**Hotel delivery robot: product brief**

**Who and why**
- Hotel groups with 80 to 300 rooms. At night one person runs the desk and can't leave it to carry towels, snacks or parcels upstairs.
- The robot drives alone from the desk to the room door, using the lifts, and hands over the goods to the right guest.

**What it must do**
- Carry 15 kg in one closed compartment of at least 18 litres, with 260 mm of clear height.
- Keep the compartment locked on the way, also without power.
- Run 6 hours on a charge, and reach 1 m/s.
- Climb, stop and stand on 8 degree ramps, loaded. Cross sills of 15 mm.

**Size and mass**
- At most 550 x 550 mm in plan and 900 mm high.
- Turn round in a lift car of 1,000 x 1,250 mm.
- At most 55 kg empty, so that two people can lift it into a van.

**People and safety**
- Feel contact all round its foot. Have an emergency stop.
- The moving door presses a hand with 20 N at most.
- ISO 13482 applies.
- With a flat battery, one person rolls it away without tools, and staff can recover the goods.

**Surroundings**
- Indoors, 5 to 35 °C, on carpet and hard floors.
- Spilt food and drink are cleaned out without tools.
- It charges at our existing dock: two level sprung contacts 16 mm apart, centred 156 mm above the floor, reaching out 25 mm, with an infrared beacon.

**Service**
- One technician with hand tools changes the battery or a drive wheel on site, with the upper body left on.

**Business**
- 2,000 a year. Factory cost at most EUR 4,000, with tooling written off over 4,000 robots.
- We assemble small service robots and have a light metal shop. Nobody here welds.

The designer's answer:

**What the ramp and the lift ask**

I start with the loaded robot on the ramp. At 50 kg plus 15 kg of goods, 8 degrees pulls it back with 65 x 9.81 x sin 8° = 89 N. With two driven wheels of 180 mm that is 89 / 2 x 0.09 = 4.0 N m each. A hub motor rated at 5 N m, with 15 N m peak, does this directly. At 127 rpm it gives 1.2 m/s. A separate motor, gearbox, brake and outboard bearing would do the same with more parts to buy and fit, so the cost aim decides for the complete hub. Its spring-applied brake holds 8 N m, twice what the ramp needs.

The lift car decides where the wheels go. Driven wheels at the very front, 200 mm ahead of the middle, would swing the tail through a circle of over 900 mm, too close to the walls of a 1,000 mm car. On the middle line they would turn most tightly, but I want one castor at the nose and two at the tail, because three castors always stand on the floor. The weak direction is then the diagonal between nose castor and drive wheel. With the mass centre estimated 11 mm ahead of the middle, it lies 111 mm inside that line if the axle is central, and 137 mm if the axle is 74 mm ahead. I take 74 mm. The oval base of 500 x 480 mm then turns in a circle of about 665 mm.

**Keeping two wheels down among three castors**

At the foot of the ramp, a drive wheel on a rigid frame would hang in the air. The nose castor is 112 mm ahead of it and the rear pair 244 mm behind, so the gap is 112 x tan 8° x 244/356 = 11 mm. The wheels get 16 mm of droop and 10 mm of upward travel. At the ramp's crest a wheel would have to rise by the same 11 mm, but within about 3 mm its rubber buffer carries so much that the nose castor lifts for a moment.

Stiff springs alone would keep pushing while the nose lifts, and help the robot to rear. I split the job. Soft coils, two a side, give 27 N each at rest and about 16 N at full droop. A rubber buffer of 35 N/mm, squeezed 1 mm, adds 35 N and lets go as soon as the body rises. With some 42 N of wheel and carrier weight, each tyre presses with 2 x 27 + 35 + 42, about 130 N. The ramp needs friction of 89 / 260 = 0.34.

Each milled aluminium carrier slides on two hardened 12 mm rods. The tyre's middle is 49 mm outboard of them, so I use long ball bushes of 57 mm, which won't bind under that tilt. The carrier lies on the axle and a clamp closes it from below, with its four screws reached through the base plate.

For sills, three acetal skids with their keels 9 mm above the floor meet the edge first and leave the castors 9 mm to climb. A drive wheel on a 15 mm edge has a lever of √(90² − 75²) = 50 mm, so 130 N asks 6.5 N m to start with, above the rating. As the wheel rises the buffer adds load, which eats into the margin to the 15 N m peak.

**A frame without a weld**

A welded tube frame is out, since nobody here welds. A moulded shell that carries everything would need thick walls and inserts. I stack laser-cut steel plates on turned posts and sawn profile: a 4 mm base plate, a 3 mm cover plate 137 mm above it, then decks for electronics, hatch drive, bay floor and top. The guide rods also tie the two lower plates together. Fourteen posts share one length, 46 mm. At 2,000 a year flat plates don't repay press tools. The bumper bracket does: six a robot make 12,000 a year, so it is stamped in a progressive die.

The large covers are moulded in ABS, 3 to 3.5 mm thick. They need twenty moulds with the small parts; at an assumed EUR 20,000 each, 4,000 robots carry EUR 100 apiece. The body splits into left and right shells, which come in from the sides, reach into the rim's groove with a tongue and hang from the top plate. The hatch is polycarbonate, for its toughness.

**One scanner, one slot**

A scanner on top would miss feet and suitcases. Two low ones at opposite corners would see all round, but the cost aim allows one. It looks out through a 24 mm slot between base and body. The rear posts, cables and drain hose share one pylon, which hides about 90 degrees; with the two front posts, some 255 degrees stay free. Behind the face window one depth camera watches for what stands above that plane, and a second looks at the floor.

The bumper is the last guard. Its ring floats 3 mm every way on four posts, with six springs and six switches. A frontal touch works against four springs of 0.93 N/mm; at the 1.9 mm where a switch trips that is about 7 N, plus friction. Steel stops catch the pads at 3 mm. I make the ring in two halves so that one comes off sideways when a wheel has to be changed.

**A door that stays inside the body**

A hinged door over a 245 mm opening would swing as far into the corridor or the guest's knees. A lid would cost the place of the screen and make people reach down into a well. I use a curved hatch that turns 92 degrees about the body's middle, just inside the shell. An arm under the bay's floor carries it, and two sliders guide its upper edge.

A gear motor of 0.35 N m through a 20:60 toothed belt gives 1.05 N m. The current limit stops it at 2.3 N m, which is 12 N at the edge's 186 mm radius. A spring throws the lock's bolt behind the arm, and current draws it, so it stays locked without power.

The bay is about 240 mm wide and 300 mm deep. Its tray and mat lift out. What runs through the gap at the sill falls into a gutter, and a hose leads it out under the base, where it drips on the floor.

**Power, cables and the rear panel**

At an average of 70 W, a 25.6 V, 18 Ah lithium iron phosphate pack lasts 461 / 70 = 6.6 hours; 15 Ah would give 5.5. The pack weighs 3.9 kg and lies low between the wheels, on a tray that comes off downward. Motor leads sag in a loop for the suspension. Leads to the body rise inside the pylon.

The rear panel holds the stop button, a T-handle that frees both brakes by cable, the main switch, the beacon receiver and two brass charging bars. A second, short stop button stands on the cap, ahead of the screen. Its two contacts are in series with the lower one's, through the control board and the signal lead in the pylon. Either button drops the motor contactor and cuts the rail that enables the driver and the hatch. Behind the panel are the fuses, the battery's plug and the handle that draws the lock.

Assembly runs upward: castors, rods and wheels on the base plate, bumper, battery case, cover plate, body deck, hatch drive, bay, shells, cap. The buffers are set on a flat plate with the battery in and 10 kg across the front posts. Without both, the springs lift the nose and the setting is wrong.

**Against the brief**

- Payload of 15 kg: drive and brakes sized for it; to be tested.
- Compartment: met, about 21 litres and 299 mm of height over the mat, where 18 and 260 are asked.
- Locked without power: met, since a spring throws the bolt and only current or the hand release draws it.
- Lifts and the right guest: not shown; how the robot calls a lift and knows its guest has to be worked out.
- 6 hours: 6.6 calculated from the estimated average load; to be tested. A pack worn to 80% gives only 5.3, so a larger one or an earlier change has to be planned.
- 1 m/s: met, 1.2.
- 8 degree ramp: met for the brakes, 8 N m against 4.0, and for torque on hard floors, with 5 N m rated and 15 at peak. Carpet adds drag to the 4.0 N m and may ask more than the rated 5 for the length of the ramp; that and the grip are to be tested.
- 15 mm sill: to be tested. The wheel needs friction of about 0.66 to climb from rest. The loaded rear castors carry about 230 N, and the 9 mm left to them ask 230 x 22.4 / 23.5 = 219 N, or 0.84 of the tyres' 260 N. So I expect it to need a short run, and lower skids or larger castors have to be worked out in case it stops on the sill.
- Size: met, 500 x 480 x 833 mm within 550 x 550 x 900. Lift car: met, with a circle of 665 mm in a width of 1,000; even the corners of a 550 mm square would need only 2 x √(349² + 275²) = 889 mm.
- 55 kg: 50 kg estimated, and the larger base adds about 2 kg of steel plate; to be weighed.
- Contact all round: the ring covers the foot from 30 to 62 mm; that a touch far from any switch also trips one is to be tested. At full speed 3 mm of travel stops nothing, so the scanner and cameras must. Straight behind, neither sees, so the control holds the robot to 0.03 m/s in reverse, and lets it reverse on level floors only. From the switch's 1.9 mm to the steel stops there is 1.1 mm. If the motors brake within 20 ms, the robot rolls on by 0.03 x 20 = 0.6 mm, and then by 0.03² / (2 x 1.4) = 0.3 mm, since the grip that the ramp needs slows 65 kg at 89 / 65 = 1.4 m/s². So the touch stays on the springs, at about 10 N plus friction. Backing half a metre into the dock takes 17 s. When the robot turns on the spot, its tail swings partly through the same blind sector, so a limit for the turning speed must be found too. The 20 ms are to be tested.
- Emergency stop: met. The one on the rear panel sits 108 mm above the floor, near its contactor, which means bending down to a moving robot. So the second stands on the cap, with its head at 833 mm. The cap has 34 mm of depth where the lower one takes 47; the short one takes 25.
- Door force: 12 N at the edge, 14 N at the inner rim by the current limit; to be tested.
- ISO 13482: missed on stability, the rest to be tested. Stability is the weak point: a stiff robot would tip diagonally at 50 x 9.81 x 0.137 / 0.8 = 84 N at the cap, and with the suspension giving way I estimate about 70 N. A larger base, which the size limit still allows, is the first remedy. It has to come, since a guest leaning on the cap can push that hard. But even the full 550 x 550 mm raises the 70 N only to about 80, so whether that is enough is to be tested, against a push that the risk assessment must set first. If it isn't, the buyer must be asked for a wider size limit; the turning circle grows too. The places of the castors, the base plate's edge, the bumper, the skirts and the rear panel have to be worked out for it.
- Flat battery: rolling away is met, since the brake handle needs no tool. The lock's handle needs a key for four screws, and turning the hatch by hand against its gear motor is to be tested.
- Indoor climate and floors: to be tested.
- Cleaning: met for tray and mat, missed for the gutter, which can only be rinsed, onto the floor. Guests can slip on what drips there, so the hose must end above the bumper, in a cup that staff draw out through the right skirt and empty by hand. The cup's size, its guide and catch, and the opening in the skirt have to be worked out.
- Dock: met; the bars lie 12 mm inside the bumper's line, and the contacts reach 25. On a base 550 mm long they would lie 12 + 25 = 37 mm inside, so the rear panel must move out with the bumper.
- Service: missed for one technician. Battery and wheels come out with the body on, but their screws are reached from below, so one technician must first lay the 50 kg robot on its side. It could fall on whoever does that, so a folding cradle must carry it over. Its shape and its hold on the robot have to be worked out; whether one person manages is to be tested. The scanner and the suspension's springs need the body lifted off.
- Factory cost and tooling: not costed. Beyond the EUR 100 assumed for moulds, the parts, the bracket's die and the assembly time must be priced against the EUR 4,000 before release.

I have yet to bring the larger base and the drain cup into the model that follows. These two hold up its release, as do the costing, the tests and the work on lifts and guests; the cradle, which the model also lacks, must be ready before the first service visit.

design.py (build123d, millimetres) builds the pieces and their assembly, and ends with product, the parts list, where each made piece names the folder of its shop programs. Its other words: bodies: what moves as one, the first standing still; joins: how the copies of a body hold; joints: a tree, each at 0 in the pose drawn; stops: copies that meet at the end of a range; couples: gears, screws, belts and cables; followers: pushed along until they touch; rolls: how it runs on the floor; springs: their two ends; cables: drawn only; order: each copy with the way it comes from, and how far; show: about six seconds of the product at work; along: threaded on before the wire is fixed; bends: pressed aside as the other moves; carries: the load of its use; yearly: how many are made in a year; spec: the ratings, loads, sizes and flows of such a product; turn: leaves its place by turning; drives: what moves each axis; tools: tool points with their payload. Part 1 of 5:

FILE: design.py
"""Hotel delivery robot: a two-wheel base with a scanner slot, and a body with one bay behind a turning hatch.

The front is -x. Covers are cut from one master shape, so their origin is the floor under the robot's middle.
"""

import math
from functools import cache

from build123d import *


UP = (Align.CENTER, Align.CENTER, Align.MIN)
DOWN = (Align.CENTER, Align.CENTER, Align.MAX)
FAR = 600  # longer than any piece is wide
WALL = 3  # mouldings
THIN_WALL = 2.5  # small mouldings
INSIDE_R, THIN_INSIDE_R = WALL / 2, THIN_WALL / 2  # where two walls of a moulding meet
ROOT_R = 0.6  # at ribs and bosses, and round a screw's head in its well
SEAM = 0.5  # gap between two covers
DRAFT, SHUT_OFF_DRAFT = 2, 3.5  # walls; edges at which the mould's halves close on each other
CLEAR = {2: 2.4, 3: 3.4, 4: 4.5, 5: 5.5, 6: 6.6}  # clearance holes, ISO 273
COARSE = {4: 5, 5: 6.6}  # in large mouldings, whose hole patterns scatter
PITCH = {2: 0.4, 3: 0.5, 4: 0.7, 5: 0.8, 6: 1}
CLINCH_HOLE = {3: 4.2, 4: 5.4, 5: 6.4, 6: 8.7}  # self-clinching nuts, wherever a sheet is thinner than its screw
STUD_D, SPRING_STUD_L, SHELL_STUD_L = 5, 15, 8  # self-clinching studs
BOSS_D, BOSS_PILOT, BOSS_DEEP, BOSS_SLOT = 7, 2.8, 11.5, 4  # for 3.5 mm tapping screws

# Bumper: rows are (height, inset from the widest line)
BASE_HALF = (250, 240)  # half length, half width
BASE_FULL = 2.7  # 2 is an ellipse, more is squarer
BUMPER_Z, BUMPER_WIDEST, BUMPER_TOP = 30, 54, 62
BUMPER_SKIRT = ((BUMPER_Z, 3), (33, 1.9), (40, 1), (BUMPER_WIDEST, 0))
BUMPER_BEVEL = ((BUMPER_WIDEST, 0), (58.5, 2.2), (BUMPER_TOP, 7))
BUMPER_ROOM = ((BUMPER_Z - 1, 4.3), (55, 4.7), (BUMPER_TOP - WALL, 8))
BUMPER_FLANGE = 14
BUMPER_GAP = 1.5  # under the skirts
BUMPER_TRAVEL, BUMPER_FLOAT = 3, 4  # every way: to the stops beside the switches, and to the posts; the base plate's edge lies between
SPLICE, SPLICE_X, SPLICE_SCREWS, SPLICE_RELIEF = (14, 80), 226, ((231, 22), (231, 34)), 45  # a steel strap joins the halves at nose and tail
BUMPER_POSTS = ((-186, 154), (76, 204))  # and mirrored
BUMPER_PADS = {"front": (-215, 116, 180), "side": (38, 224, 90), "rear": (142, 188, 0)}  # x, y and the way it looks, where a spring and a switch meet it; and mirrored
PAD_W, PAD_Z, PAD_DRAFT, BUMPER_LUG_R = 38, 42, 0.6, 15
BUMPER_SPRING_Z = 54  # over the switch
BUMPER_SPRING = {"wire": 0.8, "outer": 8, "active_coils": 12, "free_length": 41, "fitted_length": 34}
BUMPER_POST_D, BUMPER_NECK_D, BUMPER_PLAY = 14, 8, 0.3
LOWER_WASHER, UPPER_WASHER = (24, 8.4, 2), (25, 4.3, 1.5)  # each lug slides between them

# Base shell: a top that stays on the posts, and two skirts that come off sideways under the body
BASE_Z, BASE_BEVEL_Z, BASE_TOP = BUMPER_TOP + BUMPER_GAP, 180, 196
BASE_WALL = ((BASE_Z, 7), (BASE_BEVEL_Z, 13.5))
BASE_BEVEL = ((BASE_BEVEL_Z, 13.5), (188.5, 17.5), (BASE_TOP, 24))
RIM_Z = 220  # top of the scanner slot
PYLON_NOSE, PYLON_R = 54, 24
POST_D, POST_L = 20, 46
FRONT_POST, REAR_POST = (-135, 125), (113, 125)  # and mirrored
COLLAR_R, COLLAR_H = 15, 6
BASE_SCREWS = ((-172, 50), (20, 152), (172, 50))  # and mirrored
BASE_TOP_INSET, SKIRT_LEDGE, LEDGE_PLAY = 32, 8, 0.3  # each skirt's ledge slides under the top's edge
SKIRT_SEAM_LEAN = 0.6  # the draft of the skirts' ends
NOSE_EAR, TAIL_EAR, SKIRT_EAR_FOOT = (-24, 24), (82, 102), 95  # the cover plate's ears, from y to y
SKIRT_SCREW_Y, SKIRT_SCREW_Z = 14, (105, 155)  # at the nose; at the tail they stand in the middle of the ear
WELL_R = 6  # screw wells
RISER = (92, 22)  # cable ways between base and body, and mirrored
LIDAR_X, LIDAR_D, LIDAR_H = -45, 77, 39

# Rear panel: the door to the fuses and the battery's plug
PANEL_HALF, PANEL_TOP, PANEL_R = 74, 176, 14
STOP_Z, STOP_SEAT_X, STOP_HOLE = 108, 208, 22.3
STOP_CUP, STOP_CUP_Z = (84, 64, 20), 101  # room for finger and thumb beside the head, and for the brake release under it
PANEL_SEAT_X, PANEL_POCKET = 232, (124, 29)  # pocket for dock receiver, charging bars and main switch
PANEL_BACK_R = 1  # at the roots of cup, pocket and wells: all that the gap between the first two takes
BAR_L, BAR_W, BAR_T, BAR_Z, BAR_PITCH, BAR_SCREWS = 60, 10, 6, 156, 16, 40  # charging bars
TERMINAL_ROOM = 8  # each bar's lug is screwed straight to the brass, through the panel
MAIN_SWITCH_Y, MAIN_SWITCH_HOLE = 47, 23  # the dock receiver lies opposite
PANEL_SCREW_X, PANEL_SCREW_Y, PANEL_SCREW_Z, SMALL_WELL_R = 222, 60, (102, 124), 4.4  # M4 screws in wells

# Hand releases: pull handles that latch, with Bowden cables
RELEASE_THREAD, RELEASE_HOLE, RELEASE_FLANGE, RELEASE_L = (10, 10), 10.2, (14, 2), 30  # M10 x 1
RELEASE_STEM, RELEASE_GRIP, RELEASE_RISE, RELEASE_ROD, BOWDEN = 5, (8, 44), 24, 3, 4
BRAKE_RELEASE_Z, BRAKE_STROKE, BRAKE_ROD_X = 77.5, 6, 4  # a rod in each hub's axle, beside the lead, levers the armature off
LOCK_RELEASE, LOCK_FERRULE, BOWDEN_WAY = (124, -62), (7, 16), 8  # hangs under the cover plate, behind the rear panel

# Body
BODY_Z, BODY_HALF, BODY_FULL = 242, (233, 224), 2.6
BODY_TAPER = (0.073, 0.06, 0.06)  # inset a mm of height: front, rear, sides
BODY_LEAN = 1.2  # draft at the upright seam between the two shells
SHELL_WALL = 3.5
RIM_BEVEL = ((RIM_Z, 12), (223, 7.5), (229, 3.3), (236, 0.2))
FOOT_SEAM = 1  # the shells hang from the top plate, clear of the rim
LAP_Z, LAP_LIP, LAP_TONGUE = 238, 1.5, 1.8  # the shells' tongue
GROOVE_Z, GROOVE_INSET, RIM_RIBS, RIM_RIB_INSET = 236.5, 4, 24, 10  # the rim's lip holds it from outside, its ribs from inside
GATE_LUG = (24, 3.5)  # where the tongue is as thick as the wall
RIM_SCREWS = ((-175, 95), (0, 180), (175, 95))  # and mirrored
RIM_VENTS = (-150, 12, 7, 70, 4)  # first x, pitch, count, length, width
BROW = 14
COVE = ((546, 0), (556, 0.4), (566, 2.3), (574, 5.6), (580, 9.5), (585, 12.6), (590, 13.8), (596, BROW))
BROW_FLAT, BROW_END = 50, 145  # it fades into the sides between these widths
SHOULDER_Z, SHOULDER_R = 757, 30
LEDGE_Z, LEDGE_X, LEDGE_R = 428.5, 174, 30  # the bay's mouth seen from the side, on the middle plane
JAMB_TOP, JAMB_R, JAMB_RUN = (146, 781), 55, 11
JAMB_ROUND_X = 105  # ahead of this the corner behind the jamb has run out flat
FACE_HALF, FACE_Z, FACE_R, FACE_SUNK = 48, (612, 744), 20, 2  # camera window
GRILLE_Z, GRILLE_PITCH, GRILLE_D, GRILLE_COLUMNS, GRILLE_ROWS = 309, 8, 3, 21, 4
SONAR_Y, SONAR_Z, SONAR_D, SONAR_GRIP = 75, 310, 18, 4.5  # ultrasonic sensors
SHELL_TABS = ((-70, 132), (0, 142), (70, 132))  # screws on the top plate
TAB_W, TAB_DRAFT, TAB_RIB = 18, 0.55, (1.5, 8)  # a channel with a rib at each edge
SEAM_FINGERS, FINGER_STAGGER = ((-1, 345), (-1, 520), (1, 360)), 16  # end and height of each pair
FINGER, FINGER_PLAY, FINGER_ROOT = (6, 8, 1.4), 0.5, 130  # deep, reach behind the other shell, thick
SHELL_PEG, SHELF_Z, SHELF_T, SHELF_EDGE = (-206, 28), 430, 1.8, 8  # each shell drops over a stud of the floor plate
NAIL_NOTCH = (15, 5.5, 3)  # in the camera window's lower edge
SHELL_RIBS, SHELL_RIB_Z, RIB_H, RIB_T = (-110, 100), (262, 735), 8, 1.6

# Hatch: its outer face is a cone about the robot's middle, with a round shoulder
HATCH_FOOT, HATCH_KNEE, HATCH_TOP = (196, 374), (186, 722), (172, 755.5)  # radius, height
HATCH_SHOULDER_R, HATCH_EDGE_X, HATCH_GAP = 48, 131, 3
HATCH_RANGE = 92  # clears the whole mouth of the bay
TOP_PLATE_R, HATCH_RIM_R = 172.5, 159.5  # the hatch's flange runs under the top plate
SLIDER_R, SLIDER_ANGLE, SLIDER_PLAY = 164, 10, 0.3  # the sliders run in a slot of that plate
SLIDER_D, SLIDER_H, SLIDER_HOLE, SLIDER_STEM, SLIDER_STAKE = 6, 3.2, 4, 3.95, (6, 0.8)
HATCH_BOSS_X, HATCH_BOSS_Y, HATCH_BOSS_Z, HATCH_SETTING = 178, 32, (387, 401), 2  # its height is set in slots of the arm
SILL_FROM_X, SILL_INSET, POD_X, POD_R, POD_TOP, SILL_CAMERA_D = 180, 2, 208, 7, 440, 8
SILL_RIVET, RIVET_HOLE = (204, 80), 4  # and mirrored
SILL_PLUG, SILL_PLUG_THREAD = (6.5, 20), (5, 4)  # M5 circular connector: it passes the notch in the ledge
SILL_BORE = (197.2, 195.7)  # radii 20 under the ledge and 30 over it, 2 clear of the hatch

# Crown: rows are (front, rear, half width, height at the front, height at the rear)
CROWN_Z = 760
CROWN_FULL = (1.8, 2.6)
CROWN_FOOT = (203, 175, 147, CROWN_Z, CROWN_Z)
CROWN_SEAM = (233, 177, 150, 786, 773)
CAP_Z = 794
CAP_ROWS = (CROWN_SEAM, (232, 174.5, 148, 789.5, 782), (230, 170.5, 144, 792.5, 790), (226, 165, 136, CAP_Z, CAP_Z))
TOP = 800
PLATEAU_ROWS = ((129, 138, 104, CAP_Z - 4), (127, 135, 102, 797), (124, 129, 97, TOP))
PLATEAU_FULL = 8
LIP_END_X, BAND_END_X = -155, 118
LIP_GATE_X, BAND_GATE_X, GATE_RELIEF = -175, 133, 8  # the top plate is open under their gates
LIP_SCREW, FACE_SCREW = (-165, 62), (-174, 36)  # and mirrored
CAP_SCREW = (95, 109)  # four, in wells beside the screen
CAP_SPRUE_X, CAP_SPRUE_D = 40, 4.2
SCREEN_X, SCREEN_GLASS, SCREEN_BODY = 2, (240, 162, 2, 6), (230, 150, 8, 1)  # length, width, depth, corner; a 10.1 inch panel is 229.5 x 149.1
SCREEN_FLOORS = (TOP - SCREEN_GLASS[2], TOP - SCREEN_GLASS[2] - SCREEN_BODY[2] - 2)  # of the glass's rebate and the display's well
BUTTON, BUTTON_D = (-150, 58), 12  # power and brake release
CAP_STOP, CAP_STOP_DEEP = (-172, 0), 25  # a short stop button, clear of the lip's floor
LIGHT_R, LIGHT_ANGLE, LIGHT_SCREW_R, LIGHT_SCREW_ANGLES, LIGHT_Z = (144, 169), 33, 152, (-27, 0, 27), 765.5  # light board
FACE_WEB_X = -192  # the camera bracket's face
MAGNET, MAGNET_AT, MAGNET_BOSS_D = (8, 3), (37, 688), 11  # two hold the window on that face

# Bay liner
BAY_Z, BAY_TOP, BAY_BACK_X, BAY_HALF, BAY_R, LINER_DRAFT = 427, 748, -130, 125, 22, 1
BAY_MOUTH = ((189, BAY_Z - 30), (179.5, 712), (156, BAY_TOP + 4))  # radius, height
LINER_SCREWS = ((-95, 75), (95, 75))  # and mirrored

# Spill tray, which lifts out for washing, and gutter under the hatch
TUB_WALL = 2
SPILL_BACK_X, SPILL_R, SPILL_HALF, SPILL_H, SPILL_CORNER = -118, 187, 98, 12, 12
DIMPLE = (5.3, 3.2)  # radius and height; the liner's screws under them keep tray and mat in place
GUTTER_R, GUTTER_W, GUTTER_Z, GUTTER_ANGLE = 192.5, 25, 357, 40
GUTTER_LUG, GUTTER_SCREW_R, GUTTER_SCREW_ANGLES, GUTTER_HOLE = (19, 16), 171, (-35, 0, 35), 3.8
GUTTER_FALL, SPOUT_ANGLE, SPOUT, SPOUT_Z = 2, 38, (12.2, 9.2), 339  # the floor falls to a spout at the right end
HOSE, HOSE_BEND, HOSE_Z = (16, 12), 35, (351, 30)  # from the spout, through the pylon, to the floor
DRAIN_WAY, DRAIN_OUTLET = (88, 96), (60, 130)
HOSE_KNEE, HOSE_TURNS = (92, 126, 288), (316, 252, 160, 105)  # round an upright; heights of the other bends

# Base frame
SHEET, DECK_T, PLATE_T = 2, 3, 4  # brackets, decks, base plate and bridges; the inside of a bend is one thickness
PLATE_Z, PLATE_TOP, COVER_Z, COVER_TOP = 36, 40, 177, 180
BASE_EDGE = ((930, 3), (247, 17), (158, 50), (275, 17), (1000, 3))  # radius and turn of each arc of a quarter: 3.5 inside the bumper, which lands on it in a blow
COVER_PLATE = (390, 336, 70)  # length, width, corner radius
PILLAR, REAR_PILLAR, PILLAR_D = (-150, 108), (113, 152), 16  # and mirrored
THREAD_DEEP = 14  # in the ends of pillars, rods, posts and uprights
CHAMFER, EDGE_BREAK = 0.5, 0.4
GROMMET_HOLE, GROMMET_BORE, GROMMET_D, GROMMET_FLANGE, GROMMET_BARB = 20, 17, 23, 1.5, 0.5
DROP_SENSORS = {"left": (-226.5, -81.5), "right": (-226.5, 81.5), "left wheel": (-171, -165), "right wheel": (-171, 165), "rear": (222, 0)}
DROP_SENSOR_SIZE, DROP_SCREWS, DROP_WINDOW = (12, 30, 8), 23, 9
LIDAR_SCREWS, LIDAR_FOOT_H = 42, 20

# Drive wheels
WHEEL_X, WHEEL_D, WHEEL_W, TRACK = -74, 180, 45, 330
WHEEL_RIM_D, STATOR_D, STATOR_L, STATOR_SLOTS = 150, 128, 26, 27
AXLE_D, AXLE_FLATS, AXLE_END_Y = 17, 14, 92
WHEEL_BEARING = (17, 35, 10)  # 6003
BRAKE_D, BRAKE_BORE, BRAKE_DISC_T = 100, 45, 2.7  # inside the hub
WHEEL_NOTCH_Y, WHEEL_NOTCH_L = 137, (176, 100)  # in base plate and cover plate

# Suspension
DROOP, BUMP = 16, 10  # the foot of a 10 degree ramp takes 12.5 of droop, a 20 mm step 14.5
CARRIER_Y, ROD_PITCH, ROD_D = 116, 84, 12  # shafts h6
CARRIER, CARRIER_RECESS = (116, 32, 43), 54  # it lies on the axle, with the clamp underneath
ROD_SEAT_T, SEAT_SCREWS, KEY_WAY = 8, 16, 8  # a key reaches the clamp's screws from below, through base plate and seat
CLAMP, CLAMP_SCREWS, CLAMP_GAP = (52, 32, 8), (36, 16), 0.3  # the screws take 3 N m, and the gap stays open
BUSH, BUSH_SPAN, BUSH_GROOVE, BUSH_CLIP_T = (12, 21, 57), 46, (20, 1.3), 1.2  # long ball bush LM12L in an H7 bore, between circlips DIN 471
STOP_WASHER = (19.5, 11.6, 3)  # stretched over the rod
BUSH_Z = PLATE_TOP + ROD_SEAT_T + STOP_WASHER[2] + DROOP
CARRIER_Z = BUSH_Z + (BUSH[2] + BUSH_SPAN) / 2 - BUSH_CLIP_T - CARRIER[2]
SPRING = {"wire": 1.6, "outer": 24, "active_coils": 8, "free_length": 80, "fitted_length": 43}  # 27 N as fitted, 16 N at full droop; a circlip keeps it on its rod
SPRING_SEAT_D, SPRING_SEAT_T, SLEEVE_D, SLEEVE_L, SLEEVE_BORE = 28, 3, 18, 15, 12.4
ROD_CLIP_Z = BUSH_Z + BUSH[2] + 2 * SPRING_SEAT_T + SPRING["fitted_length"]
BUFFER, BUFFER_PLATE_T, BUFFER_STUD_L = (25, 30), 2, 40  # on each carrier: it damps, stops the body's roll, and loads the wheel on a sill
BUFFER_SQUEEZE = 1  # one turn of its stud past touching sets the wheel's load: 35 N more, which are gone as soon as the nose lifts

FRONT_CASTOR_X, REAR_CASTOR = -186, (170, 105)  # as far out as they can swivel inside the base plate's edge
CASTOR_D, CASTOR_W, CASTOR_H, CASTOR_TRAIL = 65, 24, PLATE_TOP + POST_L, 16
CASTOR_PLATE, CASTOR_PLATE_T, CASTOR_HOLES, CASTOR_ROOM = 64, 2.5, 52, 52
BRIDGE_W, BRIDGE_FOOT, BRIDGE_SCREWS = 68, 32, (44, 23)  # screws: apart, and out from the inside of the leg
REAR_BRIDGE, BRIDGE_POST = ((95, 163), (160, 163), (204, 140)), (165, 34)  # its corners; it lies on posts here and under the rear pillars; mirrored
EAR_W, EAR_TOP = 20, 134  # carry the rear panel
PILLAR_STUD_L = 25

# Skids: a 20 mm step slides under them and lifts the castors, which then have 9 mm left to climb
SKIDS = ((-192, -60), (-192, 60), (165, 0))
SKID_L, SKID_W, SKID_END_Z, SKID_KEEL_Z, SKID_KEEL_R = 86, 15, 23, 9, 20
SKID_SCREWS, SKID_FLOOR = 68, 4.5

# Battery and drive electrics
BATTERY, BATTERY_X, BATTERY_PLAY = (180, 130, 96), -6, 1
BATTERY_PAD, BATTERY_PAD_R, PAD_SQUEEZED = (120, 100, 5), 8, 3.5
CASE_L, CASE_FOOT, CASE_TAB, CASE_SCREWS = 170, 25, (40, 28), (140, 166)
BATTERY_WAY, BATTERY_WAY_X = (192, 134), -2  # opening in the base plate; the pack passes it with its plugs on
TRAY, TRAY_X, TRAY_SCREWS = (210, 176), -3, (194, 156)  # under it
DRIVER, DRIVER_SCREWS = (150, 97, 31), (140, 60)
BOARD_T, STANDOFF_H, BOARD_SCREW_EDGE = 1.6, 10, 4.5
POWER_BOARD, POWER_BOARD_AT, PRECHARGE_END = (62, 148), (126, 0), 18  # on the rear bridge; its left end runs on past the screws
SWITCH_CASE, SWITCH_HOLES, SWITCH_HINGE = (19.8, 10.2, 6.4), 9.5, (-8.6, 7.6)
SWITCH_FREE, SWITCH_LIFT, SWITCH_PRESSED = 16.8, 12.5, 11.5  # roller's top over the holes; lever's slope; how far the hatch turns it
SWITCH_GAP = 0.5  # to the pad: the switch trips after 1.9 of the bumper's travel, and has 0.9 of stroke left at the stops
SETTING = 2.5  # length of the slots in which bumper brackets and hatch stops are set, so that each switch trips
BRACKET_FOOT, BRACKET_FOOT_X, BRACKET_SCREWS = (22, 44), -19, 30  # from the pad
BRACKET_W, BRACKET_TOP, BRACKET_R = 20, 61, 3
BRACKET_STOP, BRACKET_STOP_Y = (8, 11), 15  # width and height of the two stops that the pad meets
BRACKET_SLIDE = 14  # each station goes in after the bumper, and slides this far against its spring

# Sensor leads in the base
LOOM_D, LOOM_Y, LOOM_CLIPS = 6, 44, (-110, 10)  # under the cover plate
TIE, FRONT_TIES, REAR_TIES = (3.6, 1), (70, 100, 150), (135,)  # heights on the pillars

# Body frame
DECK_Z, DRIVE_DECK_Z, FLOOR_Z, TOP_PLATE_Z = 226, 375, 424, 757  # undersides
BODY_DECK, DRIVE_DECK_R, FLOOR_R = (420, 400, 165), 187, 180
TONGUE_X, TONGUE_W = -197, 140  # of the top plate, under the lip
FLOOR_TONGUE_X, FLOOR_TONGUE_W = -213, 72  # of the floor plate, for the shells' studs
LOWER_UPRIGHT, UPPER_UPRIGHT = (110, 95), (45, 138)  # four of each
PROFILE, PROFILE_SLOT, PROFILE_CORE = 20, 6, 4.2  # 20 x 20 slotted section
FLOOR_POSTS = ((-72, 139), (85, -138), (-145, 52), (-145, -52))  # clear of the hatch arm and the liner
FRONT_WAY = (-144, 20)  # cable ways behind the liner, and mirrored
MAT, MAT_X, MAT_R, MAT_HOLE = (270, 190, 3), 20, 20, 16.5
COMPUTER, COMPUTER_AT, COMPUTER_SCREWS = (130, 110, 42), (0, 80), (140, 80)
CONTROL_BOARD, CONTROL_BOARD_AT = (160, 110), (0, -100)
VENT_X, VENT_W, VENT_TOP, VENT_FOOT, VENT_Y = 195, 156, 345, 30, 40  # bracket for fan and loudspeaker
FAN, FAN_T, FAN_BORE, FAN_SCREWS = 60, 15, 57, 50
SPEAKER, SPEAKER_CUT, SPEAKER_SCREWS = 52, 48, 42
AERIAL, AERIAL_AT = (15, 70, 1), (75, 660)  # y and z on the liner's back
CAMERA, CAMERA_SCREWS, CAMERA_Z = (60, 18, 12), 45, 714
FACE_BRACKET_W, FACE_BRACKET_FOOT, FACE_FLANGE = 112, 604, 32
CAMERA_TAB_Z, CAMERA_TAB, CAMERA_TILT = 672, (64, 34), 30  # the lower camera looks at the floor
SILL_CAMERA_L = 18

# Hatch drive
BELT_PITCH, BELT_TEETH, BELT_W, BELT_CENTRES = 3, 100, 9, 87.9  # HTD 3M
MOTOR_PULLEY = (20, 6, 14, 23, 3)  # teeth, bore, hub, flange, set screw
HATCH_PULLEY = (60, 15, 33, None, 5)  # without flanges, so that the belt slides on
PULLEY_Z, PULLEY_HUB_L, PULLEY_FLANGE_T, PULLEY_FACE = 381.5, 7.5, 1.2, 10.3
MOTOR_D, MOTOR_OFFSET, MOTOR_RING, MOTOR_BOSS, MOTOR_SHAFT, MOTOR_L = 37, 7, 31, 12, 6, 57.3
MOTOR_SCREW_ANGLES, BELT_TAKE_UP = (30, 150, 210, 330), 2
SHAFT_FLAT = 0.5  # depth of the flats for the set screws
BEARING, BEARING_PRESS = (12, 28, 8), 0.01  # 6001, on an m5 journal
BEARING_SPACER_L, BEARING_SHOULDER, END_PLAY = 14, 24, 0.2
INNER_SPACER = (16, 12.2)  # between the inner rings, so that no press force goes through the balls
HOUSING_D, HOUSING_FLANGE, HOUSING_SCREWS, HOUSING_FLOOR = 36, (58, 6), 46, 3
SPINDLE_END, SPINDLE_HEAD, SPINDLE_PILOT, ARM_SCREWS = 341, (32, 12), (10, 2.5), 23
CIRCLIP_GROOVE, CIRCLIP_T = (11.5, 1.1), 1  # DIN 471, 12 x 1
ARM_Z, ARM_HUB_D, ARM_W, ARM_SLIM_X, ARM_WIDE_X, ARM_FOOT = 414, 44, 80, 140, 160, 379.5
HATCH_SWITCH_X, HATCH_STOP_X = 169.5, 100
SWITCH_WAYS = ((140, -68), (-100, 130))  # cable ways of the two hatch switches; the lock shares the first
EDGE_STRIP, EDGE_STRIP_Z, EDGE_STRIP_OUT = 4, (435, 718), 1.5

# Hatch lock: a spring throws its bolt behind the arm's flange, and current draws it
LOCK, LOCK_BASE_W, LOCK_SCREWS = (53, 28, 27), 44, (36, 36)
LOCK_R, LOCK_ANGLE = 171, 14.7  # its front face
BOLT_D, BOLT_Z, BOLT_OUT, BOLT_STROKE = 10, 16, 14, 12

# Sockets on the boards, from each board's middle, the light board's from the robot's
POWER_SOCKETS = {
    "battery": (6, -15.5), "drives": (-14, -15.5), "charger": (12, 66), "main switch": (0, 19), "body": (-16, 32), "signals": (-12, 4), "stop button": (-18, 57), "driver stop": (-14, 66),
}
CONTROL_SOCKETS = {
    **{name: (x, 38) for name, x in (("signals", 61), ("power", 47), ("can", 32), ("computer supply", 0), ("computer", 20), ("fan", -13), ("light", -24), ("hatch motor", -42), ("lock", -60))},
    **{name: (73, 38.5 - 11 * k) for k, name in enumerate(("right drop", "right wheel drop", "front right", "side right", "rear right", "rear left", "side left", "front left"))},
    **{name: (-73, 21 - 14 * k) for k, name in enumerate(("right sonar", "left sonar", "power button", "brake button", "cap stop"))},
    **{name: (x, -48) for name, x in (("left drop", 62), ("left wheel drop", 50), ("rear drop", 38), ("dock", 26), ("hatch shut", 14), ("hatch open", -48))},
}
LIGHT_SOCKET = (149, -25)


# ---------------------------------------------------------------- master shapes


def sin(degrees):
    return math.sin(math.radians(degrees))


def cos(degrees):
    return math.cos(math.radians(degrees))


def tan(degrees):
    return math.tan(math.radians(degrees))


def polar(radius, angle):
    return radius * cos(angle), radius * sin(angle)


def both(*points):
    """The points, and their images on the other side of the robot."""
    return [(x, side * y) for x, y in points for side in (-1, 1)]


def square(x, y, at=(0, 0)):
    """The corners of a hole pattern x by y."""
    return [(at[0] + i * x / 2, at[1] + k * y / 2) for i in (-1, 1) for k in (-1, 1)]


def at_height(z, points):
    return [(x, y, z) for x, y in points]


def inside_corners(part):
    """The edges at which two faces meet in a sharp hollow."""
    sides = {}
    for face in part.faces():
        for edge in face.edges():
            sides.setdefault(edge, []).append(face.normal_at(edge @ 0.5))
    return ShapeList(edge for edge, normals in sides.items() if normals[0].cross(normals[-1]).dot(edge % 0.5) < -sin(20))


def lying_at(edges, axis, *places):
    """Those of the edges that lie square to the axis, at one of these places along it."""
    return [edge for edge in edges if any(all(abs((edge @ share).dot(axis.direction) - place) < 0.01 for share in (0, 0.3, 0.7)) for place in places)]


def brow_share(y):
    f = min(max((y - BROW_FLAT) / (BROW_END - BROW_FLAT), 0), 1)
    return 1 - f * f * (3 - 2 * f)


def oval(front, rear, half, z, z_rear=None, full=BASE_FULL, lean=0, brow=0, from_y=None):
    """A full oval across the robot, at one height or tilted. With from_y only its +y half, closed at that y."""
    steps, slope = 18, 0 if z_rear is None else (z_rear - z) / (front + rear)
    points = []
    for k in range(steps + 1):
        c, s = cos(180 * k / steps), abs(sin(180 * k / steps))
        n = full if not isinstance(full, tuple) else full[c > 0]
        r = (abs(c) ** n + s**n) ** (-1 / n)
        y = r * s * half
        x = r * c * ((rear if c > 0 else front) - tan(lean) * y) - (c < 0) * brow * brow_share(y)
        points.append(Vector(x, y + (from_y or 0) * (1 - r * s), z + slope * (x + front)))
    ways = [Vector(-tan(lean), way, 0) * (half * math.pi / steps) for way in (1, -1)]
    side = Edge.make_spline(points, ways, parameters=list(range(steps + 1)), scale=False)
    return Face(Wire([side, side.mirror(Plane.XZ) if from_y is None else Edge.make_line(points[-1], points[0])]))


def base_oval(z, inset):
    return oval(BASE_HALF[0] - inset, BASE_HALF[0] - inset, BASE_HALF[1] - inset, z)


def body_oval(z, inset=0, brow=0, from_y=None, taper_to=SHOULDER_Z):
    rise = max(min(z, taper_to) - BODY_Z, 0)
    front, rear, half = (size - inset - taper * rise for size, taper in zip((BODY_HALF[0], *BODY_HALF), BODY_TAPER))
    return oval(front, rear, half, z, full=BODY_FULL, lean=BODY_LEAN, brow=brow, from_y=from_y)


def crown_oval(row, inset=0, rise=0):
    front, rear, half, z_front, z_rear = row
    return oval(front - inset, rear - inset, half - inset, z_front + rise, z_rear + rise, full=CROWN_FULL)


def base_skin(end, y, z, depth=0):
    """The point of the skirt's nose (-1) or tail (1) at that place, that far under the show face."""
    (foot, foot_inset), (top, top_inset) = BASE_WALL
    length, half = (size - depth - foot_inset - (top_inset - foot_inset) * (z - foot) / (top - foot) for size in BASE_HALF)
    return Vector(end * length * (1 - (abs(y) / half) ** BASE_FULL) ** (1 / BASE_FULL), y, z)


def ear_seat(end, span):
    """The plane of an ear whose edges touch the skirt's inside; its normal points out, and its y up."""
    a, b = (base_skin(end, y, SKIRT_SCREW_Z[1], WALL + 0.05) for y in sorted(span)[::end])
    low, high = (base_skin(end, sum(span) / 2, z) for z in SKIRT_SCREW_Z)
    return Plane((a + b) / 2, x_dir=b - a, z_dir=(b - a).cross(high - low))


def body_skin(y, z, brow=0):
    """x of the body's front at that place."""
    front, half = BODY_HALF[0] - BODY_TAPER[0] * (z - BODY_Z), BODY_HALF[1] - BODY_TAPER[2] * (z - BODY_Z)
    return -(front - tan(BODY_LEAN) * abs(y)) * (1 - (abs(y) / half) ** BODY_FULL) ** (1 / BODY_FULL) - brow * brow_share(abs(y))


def body_side(x, z, depth):
    """y of the body's side at that place, that far under the show face."""
    end, half = BODY_HALF[0] - depth - BODY_TAPER[x > 0] * (z - BODY_Z), BODY_HALF[1] - depth - BODY_TAPER[2] * (z - BODY_Z)
    return half * (1 - (abs(x) / (end - tan(BODY_LEAN) * half)) ** BODY_FULL) ** (1 / BODY_FULL)


def sonar_seat(side):
    """The plane that touches the shell where an ultrasonic sensor sits; its normal points out."""
    y, x = side * SONAR_Y, body_skin(SONAR_Y, SONAR_Z)
    return Plane((x, y, SONAR_Z), z_dir=(-1, body_skin(y + 0.5, SONAR_Z) - body_skin(y - 0.5, SONAR_Z), body_skin(y, SONAR_Z + 1) - x))


# ---------------------------------------------------------------- mouldings of the base
# A function named ..._form(depth) gives the solid that lies that far under the show face.

PANEL_SPOTS = [(side * PANEL_SCREW_Y, z) for side in (-1, 1) for z in PANEL_SCREW_Z]
SPLICE_SPOTS = [(end * x, y) for end in (-1, 1) for x, y in both(*SPLICE_SCREWS)]
SKIRT_EARS = [ear_seat(-1, NOSE_EAR), *(ear_seat(1, [side * y for y in TAIL_EAR]) for side in (-1, 1))]


def skirt_screws(side):
    """For each screw of the left (-1) or right (1) skirt: its seat on the show face, and its ear."""
    ends = ((-1, SKIRT_SCREW_Y, SKIRT_EARS[0]), (1, sum(TAIL_EAR) / 2, SKIRT_EARS[1 + (side > 0)]))
    return [(Plane(base_skin(end, side * y, z), ear.x_dir, ear.z_dir), ear) for end, y, ear in ends for z in SKIRT_SCREW_Z]


def skirt_nuts():
    """Where those screws leave the backs of the ears."""
    return [seat.offset(-ear.to_local_coords(seat.origin).Z - DECK_T) for side in (-1, 1) for seat, ear in skirt_screws(side)]


def pad_places():
    """Frames at the bumper's six pads; their x points out, at the pad."""
    return [Location((x, side * y, 0), (0, 0, side * way)) for x, y, way in BUMPER_PADS.values() for side in (-1, 1)]


@cache
def bumper_form(depth):
    with BuildPart() as form:
        if depth:
            loft([base_oval(BUMPER_Z - 1, 3.2), base_oval(55, 3), base_oval(BUMPER_TOP, 9)], ruled=True)
        else:
            loft([base_oval(*row) for row in BUMPER_SKIRT])
            loft([base_oval(*row) for row in BUMPER_BEVEL])
    return form.part


@cache
def bumper_half():
    """The +y half of the ring."""
    under = BUMPER_TOP - WALL
    with BuildPart() as inner:
        with BuildSketch(Plane.XY.offset(under)):
            for x, y in both(*BUMPER_POSTS):  # lugs that float round the posts' necks
                SlotCenterPoint((1.1 * x, 1.1 * y), (x, y), 2 * BUMPER_LUG_R)
                holes(BUMPER_NECK_D + 2 * BUMPER_FLOAT, [(x, y)])
            with Locations(*pad_places()):  # roofs over the pads
                with Locations((-6, 0)):
                    RectangleRounded(60, PAD_W + 2, 3, align=(Align.MIN, Align.CENTER))
            (_, near), (_, far) = SPLICE_SCREWS
            with PolarLocations(SPLICE_X, 2):  # lugs for the splices
                with Locations(*both((0, (near + far) / 2))):
                    RectangleRounded(30, SPLICE[1] - near - far, 3, align=(Align.MIN, Align.CENTER))
            holes(CLEAR[3], SPLICE_SPOTS)
        extrude(amount=WALL)
        with BuildSketch(Plane.XY.offset(under)):
            with Locations(*pad_places()):
                with Locations((-(under - BUMPER_SPRING_Z) * tan(PAD_DRAFT), 0)):
                    Rectangle(THIN_WALL, PAD_W, align=(Align.MIN, Align.CENTER))
                with Locations((1, 0)):  # brace to the skirt
                    Rectangle(50, RIB_T + 0.4, align=(Align.MIN, Align.CENTER))
        extrude(amount=PAD_Z - under, taper=PAD_DRAFT)
        with BuildSketch(Plane.XY.offset(under)):  # cradles for the springs' ends
            with Locations(*pad_places()):
                with Locations(*both((1, (BUMPER_SPRING["outer"] + RIB_T + 0.6) / 2))):
                    Rectangle(5, RIB_T, align=(Align.MAX, Align.CENTER))
        extrude(amount=BUMPER_SPRING_Z - BUMPER_SPRING["outer"] / 2 - under, taper=PAD_DRAFT)
        add(bumper_form(WALL), mode=Mode.INTERSECT)
    with BuildPart() as bumper:
        add(bumper_form(0))
        loft([base_oval(*row) for row in BUMPER_ROOM], ruled=True, mode=Mode.SUBTRACT)
        extrude(base_oval(BUMPER_WIDEST, BUMPER_FLANGE), BUMPER_Z, dir=(0, 0, 1), mode=Mode.SUBTRACT)
        add(inner.part)
        with BuildSketch(Plane.YZ):  # the ends have draft both ways from the parting
            lean = SEAM / 2 + BUMPER_Z * tan(PAD_DRAFT)
            Polygon((SEAM / 2, BUMPER_WIDEST), (lean, BUMPER_WIDEST - BUMPER_Z), (FAR, BUMPER_WIDEST - BUMPER_Z), (FAR, BUMPER_WIDEST + BUMPER_Z), (lean, BUMPER_WIDEST + BUMPER_Z), align=None)
        extrude(amount=FAR, both=True, mode=Mode.INTERSECT)
    return bumper.part


def make_right_bumper():
    return bumper_half()


def make_left_bumper():
    with BuildPart() as bumper:
        add(bumper_half())
        mirror(about=Plane.XZ, mode=Mode.REPLACE)
    return bumper.part


def sunk_rows(wall, bevel, depth, down=1):
    """Rows of a wall and the bevel at its end, moved into the material by depth."""
    shares = [k / (len(bevel) - 1) for k in range(len(bevel))]
    rows = [(z - down * depth * (0.3 + 0.7 * f), inset + depth * (1 - 0.6 * f)) for (z, inset), f in zip(bevel, shares)]
    return [(wall[0] - down * bool(depth), wall[1] + depth), rows[0]], rows


@cache
def skirt_form(depth):
    wall, bevel = sunk_rows(BASE_WALL[0], BASE_BEVEL, depth)
    with BuildPart() as form:
        loft([base_oval(*row) for row in wall])
        loft([base_oval(*row) for row in bevel])
        ledge, edge = BASE_TOP - WALL - LEDGE_PLAY - depth, BASE_TOP_INSET - SEAM - depth
        loft([base_oval(ledge, edge), base_oval(ledge + 10, edge - 10 * tan(SHUT_OFF_DRAFT))], mode=Mode.SUBTRACT)  # rebate for the top
    return form.part


@cache
def base_top_form(depth):
    with BuildPart() as form:
        extrude(base_oval(BASE_TOP - depth, BASE_TOP_INSET - depth), BASE_TOP - COVER_Z, dir=(0, 0, -1))
        with BuildSketch(Plane.XY.offset(BASE_TOP - depth - 1)):  # pylon: hides the rear posts and the cables
            Polygon((PYLON_NOSE, 0), *both(REAR_POST), align=None)
            offset(amount=PYLON_R - depth)
        extrude(amount=RIM_Z - SEAM - BASE_TOP + 1, taper=DRAFT)
        with Locations(*at_height(BASE_TOP - depth - 1, both(FRONT_POST))):
            Cone(COLLAR_R + 1 - depth, COLLAR_R - depth, COLLAR_H + 1, align=UP)
        with Locations(*at_height(COVER_TOP + WALL - depth, both(*BASE_SCREWS))):
            Cone(WELL_R + depth, WELL_R + depth + 0.7, BASE_TOP - COVER_TOP + 4, align=UP, mode=Mode.SUBTRACT)
    return form.part


def panel_outline(grow=0):
    """The rear panel's outline, pushed along x."""
    flare = (PANEL_TOP - BUMPER_Z) * tan(SHUT_OFF_DRAFT)
    with BuildPart() as prism:
        with BuildSketch(Plane.YZ.offset(STOP_SEAT_X - 20)) as outline:
            half, top = PANEL_HALF + grow, PANEL_TOP + grow
            Polygon((-half - flare, BUMPER_Z), (half + flare, BUMPER_Z), (half, top), (-half, top), align=None)
            fillet(outline.vertices().group_by(Axis.Y)[-1], PANEL_R + grow)
        extrude(amount=FAR / 4)
    return prism.part


def make_base_top():
    with BuildPart() as top:
        add(base_top_form(0))
        add(base_top_form(WALL), mode=Mode.SUBTRACT)
        fillet(lying_at(top.edges(), Axis.Z, COVER_TOP + WALL), ROOT_R)
        fillet(lying_at(top.edges(), Axis.Z, COVER_TOP), WALL)
        fillet(inside_corners(top.part), INSIDE_R)
        with BuildSketch(Plane.XY.offset(COVER_TOP - 1)):
            with Locations((LIDAR_X, 0)):
                Circle(LIDAR_D / 2 + 1.5)
            with Locations(*both(FRONT_POST, REAR_POST, RISER)):
                Circle(POST_D / 2 + 0.7)
            with Locations(DRAIN_WAY):
                Circle(HOSE[0] / 2 + 0.7)
            with Locations(LOCK_RELEASE):
                Circle(BOWDEN_WAY / 2)
            with Locations(*both(*BASE_SCREWS)):
                Circle(COARSE[5] / 2)
        extrude(amount=POST_L, mode=Mode.SUBTRACT)
    return top.part


@cache
def skirt_moulding(side):
    across = Vector(0, side * cos(SKIRT_SEAM_LEAN), -side * sin(SKIRT_SEAM_LEAN))
    with BuildPart() as skirt:
        add(skirt_form(0))
        add(skirt_form(WALL), mode=Mode.SUBTRACT)
        extrude(base_oval(BASE_BEVEL_Z, BASE_TOP_INSET + SKIRT_LEDGE), POST_L, dir=(0, 0, 1), mode=Mode.SUBTRACT)
        add(panel_outline(SEAM), mode=Mode.SUBTRACT)
        split(bisect_by=Plane((0, 0, (BASE_Z + BASE_TOP) / 2), z_dir=across).offset(SEAM / 2))
    return skirt.part


def drilled_skirt(side):
    with BuildPart() as skirt:
        add(skirt_moulding(side))
        with Locations(*[seat for seat, _ in skirt_screws(side)]):
            Cylinder(COARSE[4] / 2, 3 * WALL, mode=Mode.SUBTRACT)
    return skirt.part


def make_left_skirt():
    return drilled_skirt(-1)


def make_right_skirt():
    return drilled_skirt(1)


@cache
def panel_form(depth):
    with BuildPart() as form:
        (foot, foot_inset), (top, top_inset) = BASE_WALL
        loft([base_oval(foot - depth + share * (top - foot + 2 * depth), foot_inset + depth + share * (top_inset - foot_inset)) for share in (0, 0.3, 0.7, 1)])
        with BuildSketch(Plane.YZ.offset(STOP_SEAT_X - depth)):  # cup for the stop button and the brake release
            with Locations((0, STOP_CUP_Z)):
                RectangleRounded(STOP_CUP[0] + 2 * depth, STOP_CUP[1] + 2 * depth, STOP_CUP[2] + depth)
        extrude(amount=BASE_HALF[0] - STOP_SEAT_X, taper=-DRAFT, mode=Mode.SUBTRACT)
        with BuildSketch(Plane.YZ.offset(PANEL_SEAT_X - depth)):
            with Locations((0, BAR_Z)):
                RectangleRounded(PANEL_POCKET[0] + 2 * depth, PANEL_POCKET[1] + 2 * depth, 3 + depth)
        extrude(amount=15, taper=-DRAFT, mode=Mode.SUBTRACT)
        with BuildSketch(Plane.YZ.offset(PANEL_SCREW_X + THIN_WALL - depth)):  # screw wells
            with Locations(*PANEL_SPOTS):
                Circle(SMALL_WELL_R + depth)
        extrude(amount=25, taper=-DRAFT, mode=Mode.SUBTRACT)
    return form.part


def pilot(deep):
    """The moulded hole for a tapping screw."""
    lean = deep * tan(PAD_DRAFT) / 2
    with BuildPart() as pin:
        Cone(BOSS_PILOT / 2 + lean, BOSS_PILOT / 2 - lean, deep, align=UP)
    return pin.part


def make_rear_panel():
    with BuildPart() as panel:
        add(panel_form(0))
        add(panel_outline(), mode=Mode.INTERSECT)
        add(panel_form(THIN_WALL), mode=Mode.SUBTRACT)
        fillet(lying_at(panel.edges(), Axis.X, STOP_SEAT_X, PANEL_SEAT_X), THIN_INSIDE_R)
        fillet(lying_at(panel.edges(), Axis.X, STOP_SEAT_X - THIN_WALL), THIN_INSIDE_R + THIN_WALL)
        fillet(lying_at(panel.edges(), Axis.X, PANEL_SCREW_X + THIN_WALL), ROOT_R)
        fillet(inside_corners(panel.part), PANEL_BACK_R)
        with BuildSketch(Plane.YZ.offset(STOP_SEAT_X - 5)):
            with Locations((0, STOP_Z)):
                Circle(STOP_HOLE / 2)
            with Locations((0, BRAKE_RELEASE_Z)):
                Circle(RELEASE_HOLE / 2)
            with Locations((MAIN_SWITCH_Y, BAR_Z)):
                Circle(MAIN_SWITCH_HOLE / 2)
            with Locations((-MAIN_SWITCH_Y, BAR_Z)):
                Circle(SONAR_D / 2)
            with Locations(*square(BAR_SCREWS, BAR_PITCH, (0, BAR_Z)), *PANEL_SPOTS):
                Circle(CLEAR[4] / 2)
            with Locations((0, BAR_Z - BAR_PITCH / 2), (0, BAR_Z + BAR_PITCH / 2)):
                Circle(TERMINAL_ROOM / 2)
        extrude(amount=FAR / 10, mode=Mode.SUBTRACT)
    return panel.part


def skid_form(depth):
    """Hangs from z = 0. Its ends are forked, for the screws."""
    end, keel = SKID_END_Z - PLATE_Z, SKID_KEEL_Z - PLATE_Z - 1  # the rounding takes 1 off the point
    half = SKID_SCREWS / 2 - SMALL_WELL_R - depth if depth else SKID_L / 2
    with BuildPart() as form:
        with BuildSketch(Plane.XZ) as side:
            Polygon((-SKID_L / 2, 0), (-SKID_L / 2, end + depth), (0, keel + depth), (SKID_L / 2, end + depth), (SKID_L / 2, 0), align=None)
            fillet(side.vertices().sort_by(Axis.Y)[0], SKID_KEEL_R - depth)
        extrude(amount=SKID_W, both=True)
        with BuildSketch():
            RectangleRounded(2 * half, SKID_W - 2 * depth, 2 if depth else 1)
        extrude(amount=keel, taper=1, mode=Mode.INTERSECT)
    return form.part


def make_skid():
    with BuildPart() as skid:
        add(skid_form(0))
        add(skid_form(WALL), mode=Mode.SUBTRACT)
        fillet(inside_corners(skid.part), INSIDE_R)
        with BuildSketch(Plane.XY.offset(-SKID_FLOOR)):
            with GridLocations(SKID_L, 0, 2, 1):
                RectangleRounded(SKID_L - SKID_SCREWS + 2 * SMALL_WELL_R, 2 * SMALL_WELL_R, 1.5)
        extrude(amount=SKID_KEEL_Z - PLATE_Z, taper=-PAD_DRAFT, mode=Mode.SUBTRACT)
        fillet(inside_corners(skid.part), ROOT_R)
        with GridLocations(SKID_SCREWS, 0, 2, 1):
            Hole(CLEAR[4] / 2)
    return skid.part


# ---------------------------------------------------------------- mouldings of the body

RIM_SPOTS = [*both(*RIM_SCREWS), (LIDAR_X, 0)]  # the last keeps the rim off the scanner's head
CAP_SPOTS = square(2 * CAP_SCREW[0], 2 * CAP_SCREW[1])
MAGNET_SPOTS = [(side * MAGNET_AT[0], MAGNET_AT[1]) for side in (-1, 1)]


@cache
def rim_form(depth):
    wall, bevel = sunk_rows((BODY_Z, 0), RIM_BEVEL[::-1], depth, down=-1)
    with BuildPart() as form:
        loft([body_oval(*row, taper_to=0) for row in wall])
        loft([body_oval(*row) for row in bevel])
        with Locations(*at_height(DECK_Z - WALL + depth, RIM_SPOTS)):
            Cone(WELL_R + depth + 0.7, WELL_R + depth, 10, align=DOWN, mode=Mode.SUBTRACT)
    return form.part

def make_body_rim():
    first, pitch, count, length, width = RIM_VENTS
    with BuildPart() as ribs:
        with BuildSketch(Plane.XY.offset(BODY_Z)):
            with PolarLocations(BODY_HALF[1], RIM_RIBS, 180 / RIM_RIBS):
                Rectangle(70, RIB_T)
        extrude(amount=RIM_Z - BODY_Z, taper=-PAD_DRAFT)
        add(rim_form(WALL / 2), mode=Mode.INTERSECT)
        loft([body_oval(RIM_Z, RIM_RIB_INSET + 1), body_oval(BODY_Z + 1, RIM_RIB_INSET, taper_to=0)], mode=Mode.SUBTRACT)
    with BuildPart() as groove:
        loft([body_oval(GROOVE_Z, LAP_LIP + 0.1), body_oval(BODY_Z + 1, LAP_LIP, taper_to=0)])
        loft([body_oval(z, GROOVE_INSET + wider, taper_to=0) for z, wider in ((GROOVE_Z - 1, 0), (BODY_Z - 2, 0.1), (BODY_Z + 2, 3))], ruled=True, mode=Mode.SUBTRACT)
    with BuildPart() as rim:
        add(rim_form(0))
        add(rim_form(WALL), mode=Mode.SUBTRACT)
        add(ribs.part)
        add(groove.part, mode=Mode.SUBTRACT)
        with BuildSketch(Plane.XY.offset(RIM_Z - 1)):
            with Locations(*both(FRONT_POST, REAR_POST, RISER)):
                Circle(POST_D / 2 + 0.7)
            with Locations(DRAIN_WAY, LOCK_RELEASE):
                Circle(GROMMET_HOLE / 2 + 0.7)
            with Locations(*RIM_SPOTS):
                Circle(COARSE[5] / 2)
            with Locations(*both(*[(first + k * pitch, length / 2 + 15) for k in range(count)])):  # air inlets
                SlotOverall(length, width, rotation=90)
        extrude(amount=10, mode=Mode.SUBTRACT)
    return rim.part


@cache
def hull(depth):
    """The +y half of the body. What lies under the show face also runs out past the seam and the foot."""
    from_y, foot = (-2, LAP_Z - 2) if depth else (SEAM / 2, BODY_Z + FOOT_SEAM)
    r = SHOULDER_R - depth
    shoulder = [body_oval(SHOULDER_Z + r * sin(a), SHOULDER_R - r * cos(a) + BODY_TAPER[2] * r * sin(a) * cos(a), BROW, from_y) for a in range(0, 85, 14)]
    cove = [body_oval(z, depth, brow, from_y) for z, brow in COVE]
    with BuildPart() as form:
        loft([body_oval(foot, depth, 0, from_y), cove[0]])
        loft(cove)
        loft([cove[-1], shoulder[0]])
        loft(shoulder)
        loft([shoulder[-1], body_oval(SHOULDER_Z + r + 2, 3 * SHOULDER_R, BROW, from_y)])
    return form.part


def mouth_cut(depth):
    """What the bay's mouth takes from the +y half, seen from the side."""
    # Jamb and ledge fall away outward, for draft
    x, z = JAMB_TOP
    with BuildPart() as cut:
        with BuildSketch(Plane.XZ) as side:
            Polygon((FAR / 2, LEDGE_Z), (FAR / 2, z + FAR * tan(JAMB_RUN) / 2), (x - FAR / 2, z + FAR * tan(JAMB_RUN) / 2), (x, z), (LEDGE_X, LEDGE_Z), align=None)
            fillet(side.vertices().sort_by_distance((x, z, 0))[0], JAMB_R)
            fillet(side.vertices().sort_by_distance((LEDGE_X, LEDGE_Z, 0))[0], LEDGE_R)
            if depth:
                offset(amount=depth, kind=Kind.INTERSECTION)
        extrude(amount=FAR / 2, dir=(-tan(DRAFT), 1, -tan(DRAFT)), both=True)
    return cut.part


def rivet_seat(side):
    """The plane of the ledge where a rivet holds the sill on it."""
    x, y = SILL_RIVET
    return Plane((x, side * y, LEDGE_Z - y * tan(DRAFT)), x_dir=(1, 0, 0), z_dir=(0, side * tan(DRAFT), 1))


def hatch_line(depth):
    """Foot, knee and top of the hatch, that far inside its outer face."""
    return [(HATCH_FOOT[0] - depth, HATCH_FOOT[1]), (HATCH_KNEE[0] - depth, HATCH_KNEE[1]), (HATCH_TOP[0] - 0.5 * depth, HATCH_TOP[1] - 0.95 * depth)]


def hatch_way(gap):
    """The room in which the hatch turns."""
    foot, knee, top = hatch_line(-gap)
    with BuildPart() as way:
        with BuildSketch(Plane.XZ):
            with BuildLine():
                Polyline(top, (top[0], CROWN_Z + 1), (0, CROWN_Z + 1), (0, foot[1]), foot, knee)
                RadiusArc(knee, top, -HATCH_SHOULDER_R - gap)
            make_face()
        revolve(axis=Axis.Z)
    return way.part.rotate(Axis.Z, -90)


def crown_way(gap):
    """The room that lip, light band and cap take in the shells."""
    with BuildPart() as way:
        loft([crown_oval(CROWN_FOOT, -gap, -gap), crown_oval(CROWN_SEAM, -gap, -gap), crown_oval(CROWN_SEAM, -gap - 1, 100)], ruled=True)
    return way.part


def face_outline(x, grow=0):
    """The camera window's outline. Top and bottom lean from the seam, where the shells' moulds close on themselves."""
    half, (low, high) = FACE_HALF + grow, (FACE_Z[0] - grow, FACE_Z[1] + grow)
    lean = half * tan(SHUT_OFF_DRAFT)
    with BuildSketch(Plane.YZ.offset(x)) as outline:
        Polygon((half, low + lean), (half, high - lean), (0, high), (-half, high - lean), (-half, low + lean), (0, low), align=None)
        fillet(outline.vertices(), FACE_R + grow)
    return outline.sketch


def face_way(gap):
    return extrude(face_outline(FACE_WEB_X, gap), FAR / 4, dir=(-1, 0, 0), mode=Mode.PRIVATE)


def grille_pins():
    """The staggered holes of the loudspeaker and fan grille, along x."""
    spots = [((k + 0.75) * GRILLE_PITCH, GRILLE_Z + (row - (GRILLE_ROWS - 1 - k % 2) / 2) * GRILLE_PITCH) for k in range(GRILLE_COLUMNS) for row in range(GRILLE_ROWS - k % 2)]
    with BuildPart() as pins:
        with Locations(Plane.YZ):
            with Locations(*[(y, z, BODY_HALF[0] * (1 - (y / BODY_HALF[1]) ** BODY_FULL) ** (1 / BODY_FULL) - 18) for y, z in spots]):
                Cylinder(GRILLE_D / 2, 25, align=UP)
    return pins.part


def shell_tab(x, y):
    """A channel that grows toward the wall by its draft; its underside bears on the top plate's rim."""
    tip, rim = y - TAB_W / 2, math.sqrt(TOP_PLATE_R**2 - max(abs(x) - TAB_W / 2, 0) ** 2)
    under, top = CROWN_Z + (rim - tip) * tan(TAB_DRAFT), CROWN_Z + WALL - (y - tip) * tan(TAB_DRAFT)
    with BuildPart() as tab:
        with BuildSketch(Plane.XZ.offset(-tip)):
            with Locations((x, under)):
                Rectangle(TAB_W, top + TAB_RIB[1] - under, align=(Align.CENTER, Align.MIN))
            with Locations((x, top)):
                RectangleRounded(TAB_W - 2 * TAB_RIB[0], 2 * TAB_RIB[1], INSIDE_R, align=(Align.CENTER, Align.MIN), mode=Mode.SUBTRACT)
        extrude(amount=-80, taper=-TAB_DRAFT)
    return tab.part


def seam_wall(end, z):
    """How far from the middle the inside of the shells lies, at the front (-1) or the rear (1) seam."""
    return BODY_HALF[0] - SHELL_WALL - BODY_TAPER[end > 0] * (z - BODY_Z)


def level_rib(end, inner, y, z, thickness):
    """Starts at y with its edge that far from the middle, and runs into the wall as this curves round."""
    with BuildPart() as rib:
        with BuildSketch(Plane.XZ.offset(-y)):
            with Locations((end * (inner + 15), z)):
                Rectangle(30, thickness)
        extrude(amount=-FINGER_ROOT, taper=-TAB_DRAFT)
    return rib.part


def seam_fingers(side):
    """The fingers of the left (-1) or right (1) shell, drawn on the +y side. Each lies behind the other shell's wall."""
    deep, reach, thick = FINGER
    rows = [(end, z + side * FINGER_STAGGER / 2) for end, z in SEAM_FINGERS]
    with BuildPart() as fingers:
        for end, z in rows:
            add(level_rib(end, seam_wall(end, z) - deep, SEAM / 2, z, thick))
        add(hull(SHELL_WALL / 2), mode=Mode.INTERSECT)
        for end, z in rows:
            with BuildSketch(Plane.XZ.offset(-SEAM / 2)):
                with Locations((end * (seam_wall(end, z) - (deep + FINGER_PLAY) / 2), z)):
                    Rectangle(deep - FINGER_PLAY, thick)
            with BuildSketch(Plane.XZ.offset(reach)):
                with Locations((end * (seam_wall(end, z) - (deep + FINGER_PLAY) / 2 - FINGER_PLAY), z)):
                    Rectangle(deep - 4 * FINGER_PLAY, thick - 0.2)
            loft()
    return fingers.part


@cache
def shell_blank():
    """The +y shell without its holes and seam fingers."""
    with BuildPart() as room:
        add(hull(SHELL_WALL))
        add(mouth_cut(SHELL_WALL), mode=Mode.SUBTRACT)
        front, rear = (room.part.split(Plane.YZ.offset(JAMB_ROUND_X), keep) for keep in (Keep.BOTTOM, Keep.TOP))
    walls = (hull(SHELL_WALL).shell(), mouth_cut(SHELL_WALL).shell())
    with BuildPart() as room:  # rounded where jamb and ledge meet the wall
        add(rear)
        fillet([edge for edge in room.edges() if all(wall.distance_to(edge @ 0.5) < 0.01 for wall in walls)], SHELL_WALL / 2)
        add(front)
    with BuildPart() as ribs:
        for x in SHELL_RIBS:
            with BuildSketch(Plane.XZ.offset(-BODY_HALF[1])):
                with Locations((x, sum(SHELL_RIB_Z) / 2)):
                    Rectangle(RIB_T + 1, SHELL_RIB_Z[1] - SHELL_RIB_Z[0])
            rib = extrude(amount=80, taper=PAD_DRAFT, mode=Mode.PRIVATE)
            low, high = (body_side(x, z, SHELL_WALL) - RIB_H for z in SHELL_RIB_Z)
            add(rib.split(Plane((x, low, SHELL_RIB_Z[0]), z_dir=(0, SHELL_RIB_Z[1] - SHELL_RIB_Z[0], low - high))))
        for x, y in SHELL_TABS:
            add(shell_tab(x, y))
        add(level_rib(-1, -SHELL_PEG[0] - SHELF_EDGE, SHELL_PEG[1] - SHELF_EDGE, SHELF_Z, SHELF_T))  # shelf for the floor plate's stud
        add(hull(SHELL_WALL / 2), mode=Mode.INTERSECT)
    with BuildPart() as shell:
        add(hull(0))
        loft([body_oval(z, LAP_TONGUE, 0, SEAM / 2, taper_to=0) for z in (LAP_Z, BODY_Z + 2)])
        fillet(inside_corners(shell.part), ROOT_R)
        add(mouth_cut(0), mode=Mode.SUBTRACT)
        add(room.part, mode=Mode.SUBTRACT)
        add(hatch_way(HATCH_GAP), mode=Mode.SUBTRACT)
        add(crown_way(SEAM), mode=Mode.SUBTRACT)
        add(face_way(SEAM), mode=Mode.SUBTRACT)
        add(ribs.part)
        hangers = ribs.solids().filter_by(lambda rib: rib.bounding_box().size.Z < TAB_W)  # tabs and shelf, which carry the shell
        fillet([edge for edge in inside_corners(shell.part) if any(hanger.distance_to(edge @ 0.5) < 0.01 for hanger in hangers)], ROOT_R)
        with Locations((0, BODY_HALF[1] - LAP_TONGUE - GATE_LUG[1], LAP_Z)):
            Box(GATE_LUG[0], GATE_LUG[1] - 0.7, BODY_Z + 3 - LAP_Z, align=(Align.CENTER, Align.MIN, Align.MIN))
        with Locations((POD_X, 0, LEDGE_Z)):  # notch for the sill camera
            Cylinder(POD_R - 1, 4 * SHELL_WALL, mode=Mode.SUBTRACT)
    return shell.part


def shell_moulding(side):
    with BuildPart() as shell:
        add(shell_blank())
        add(seam_fingers(side))
    return shell.part
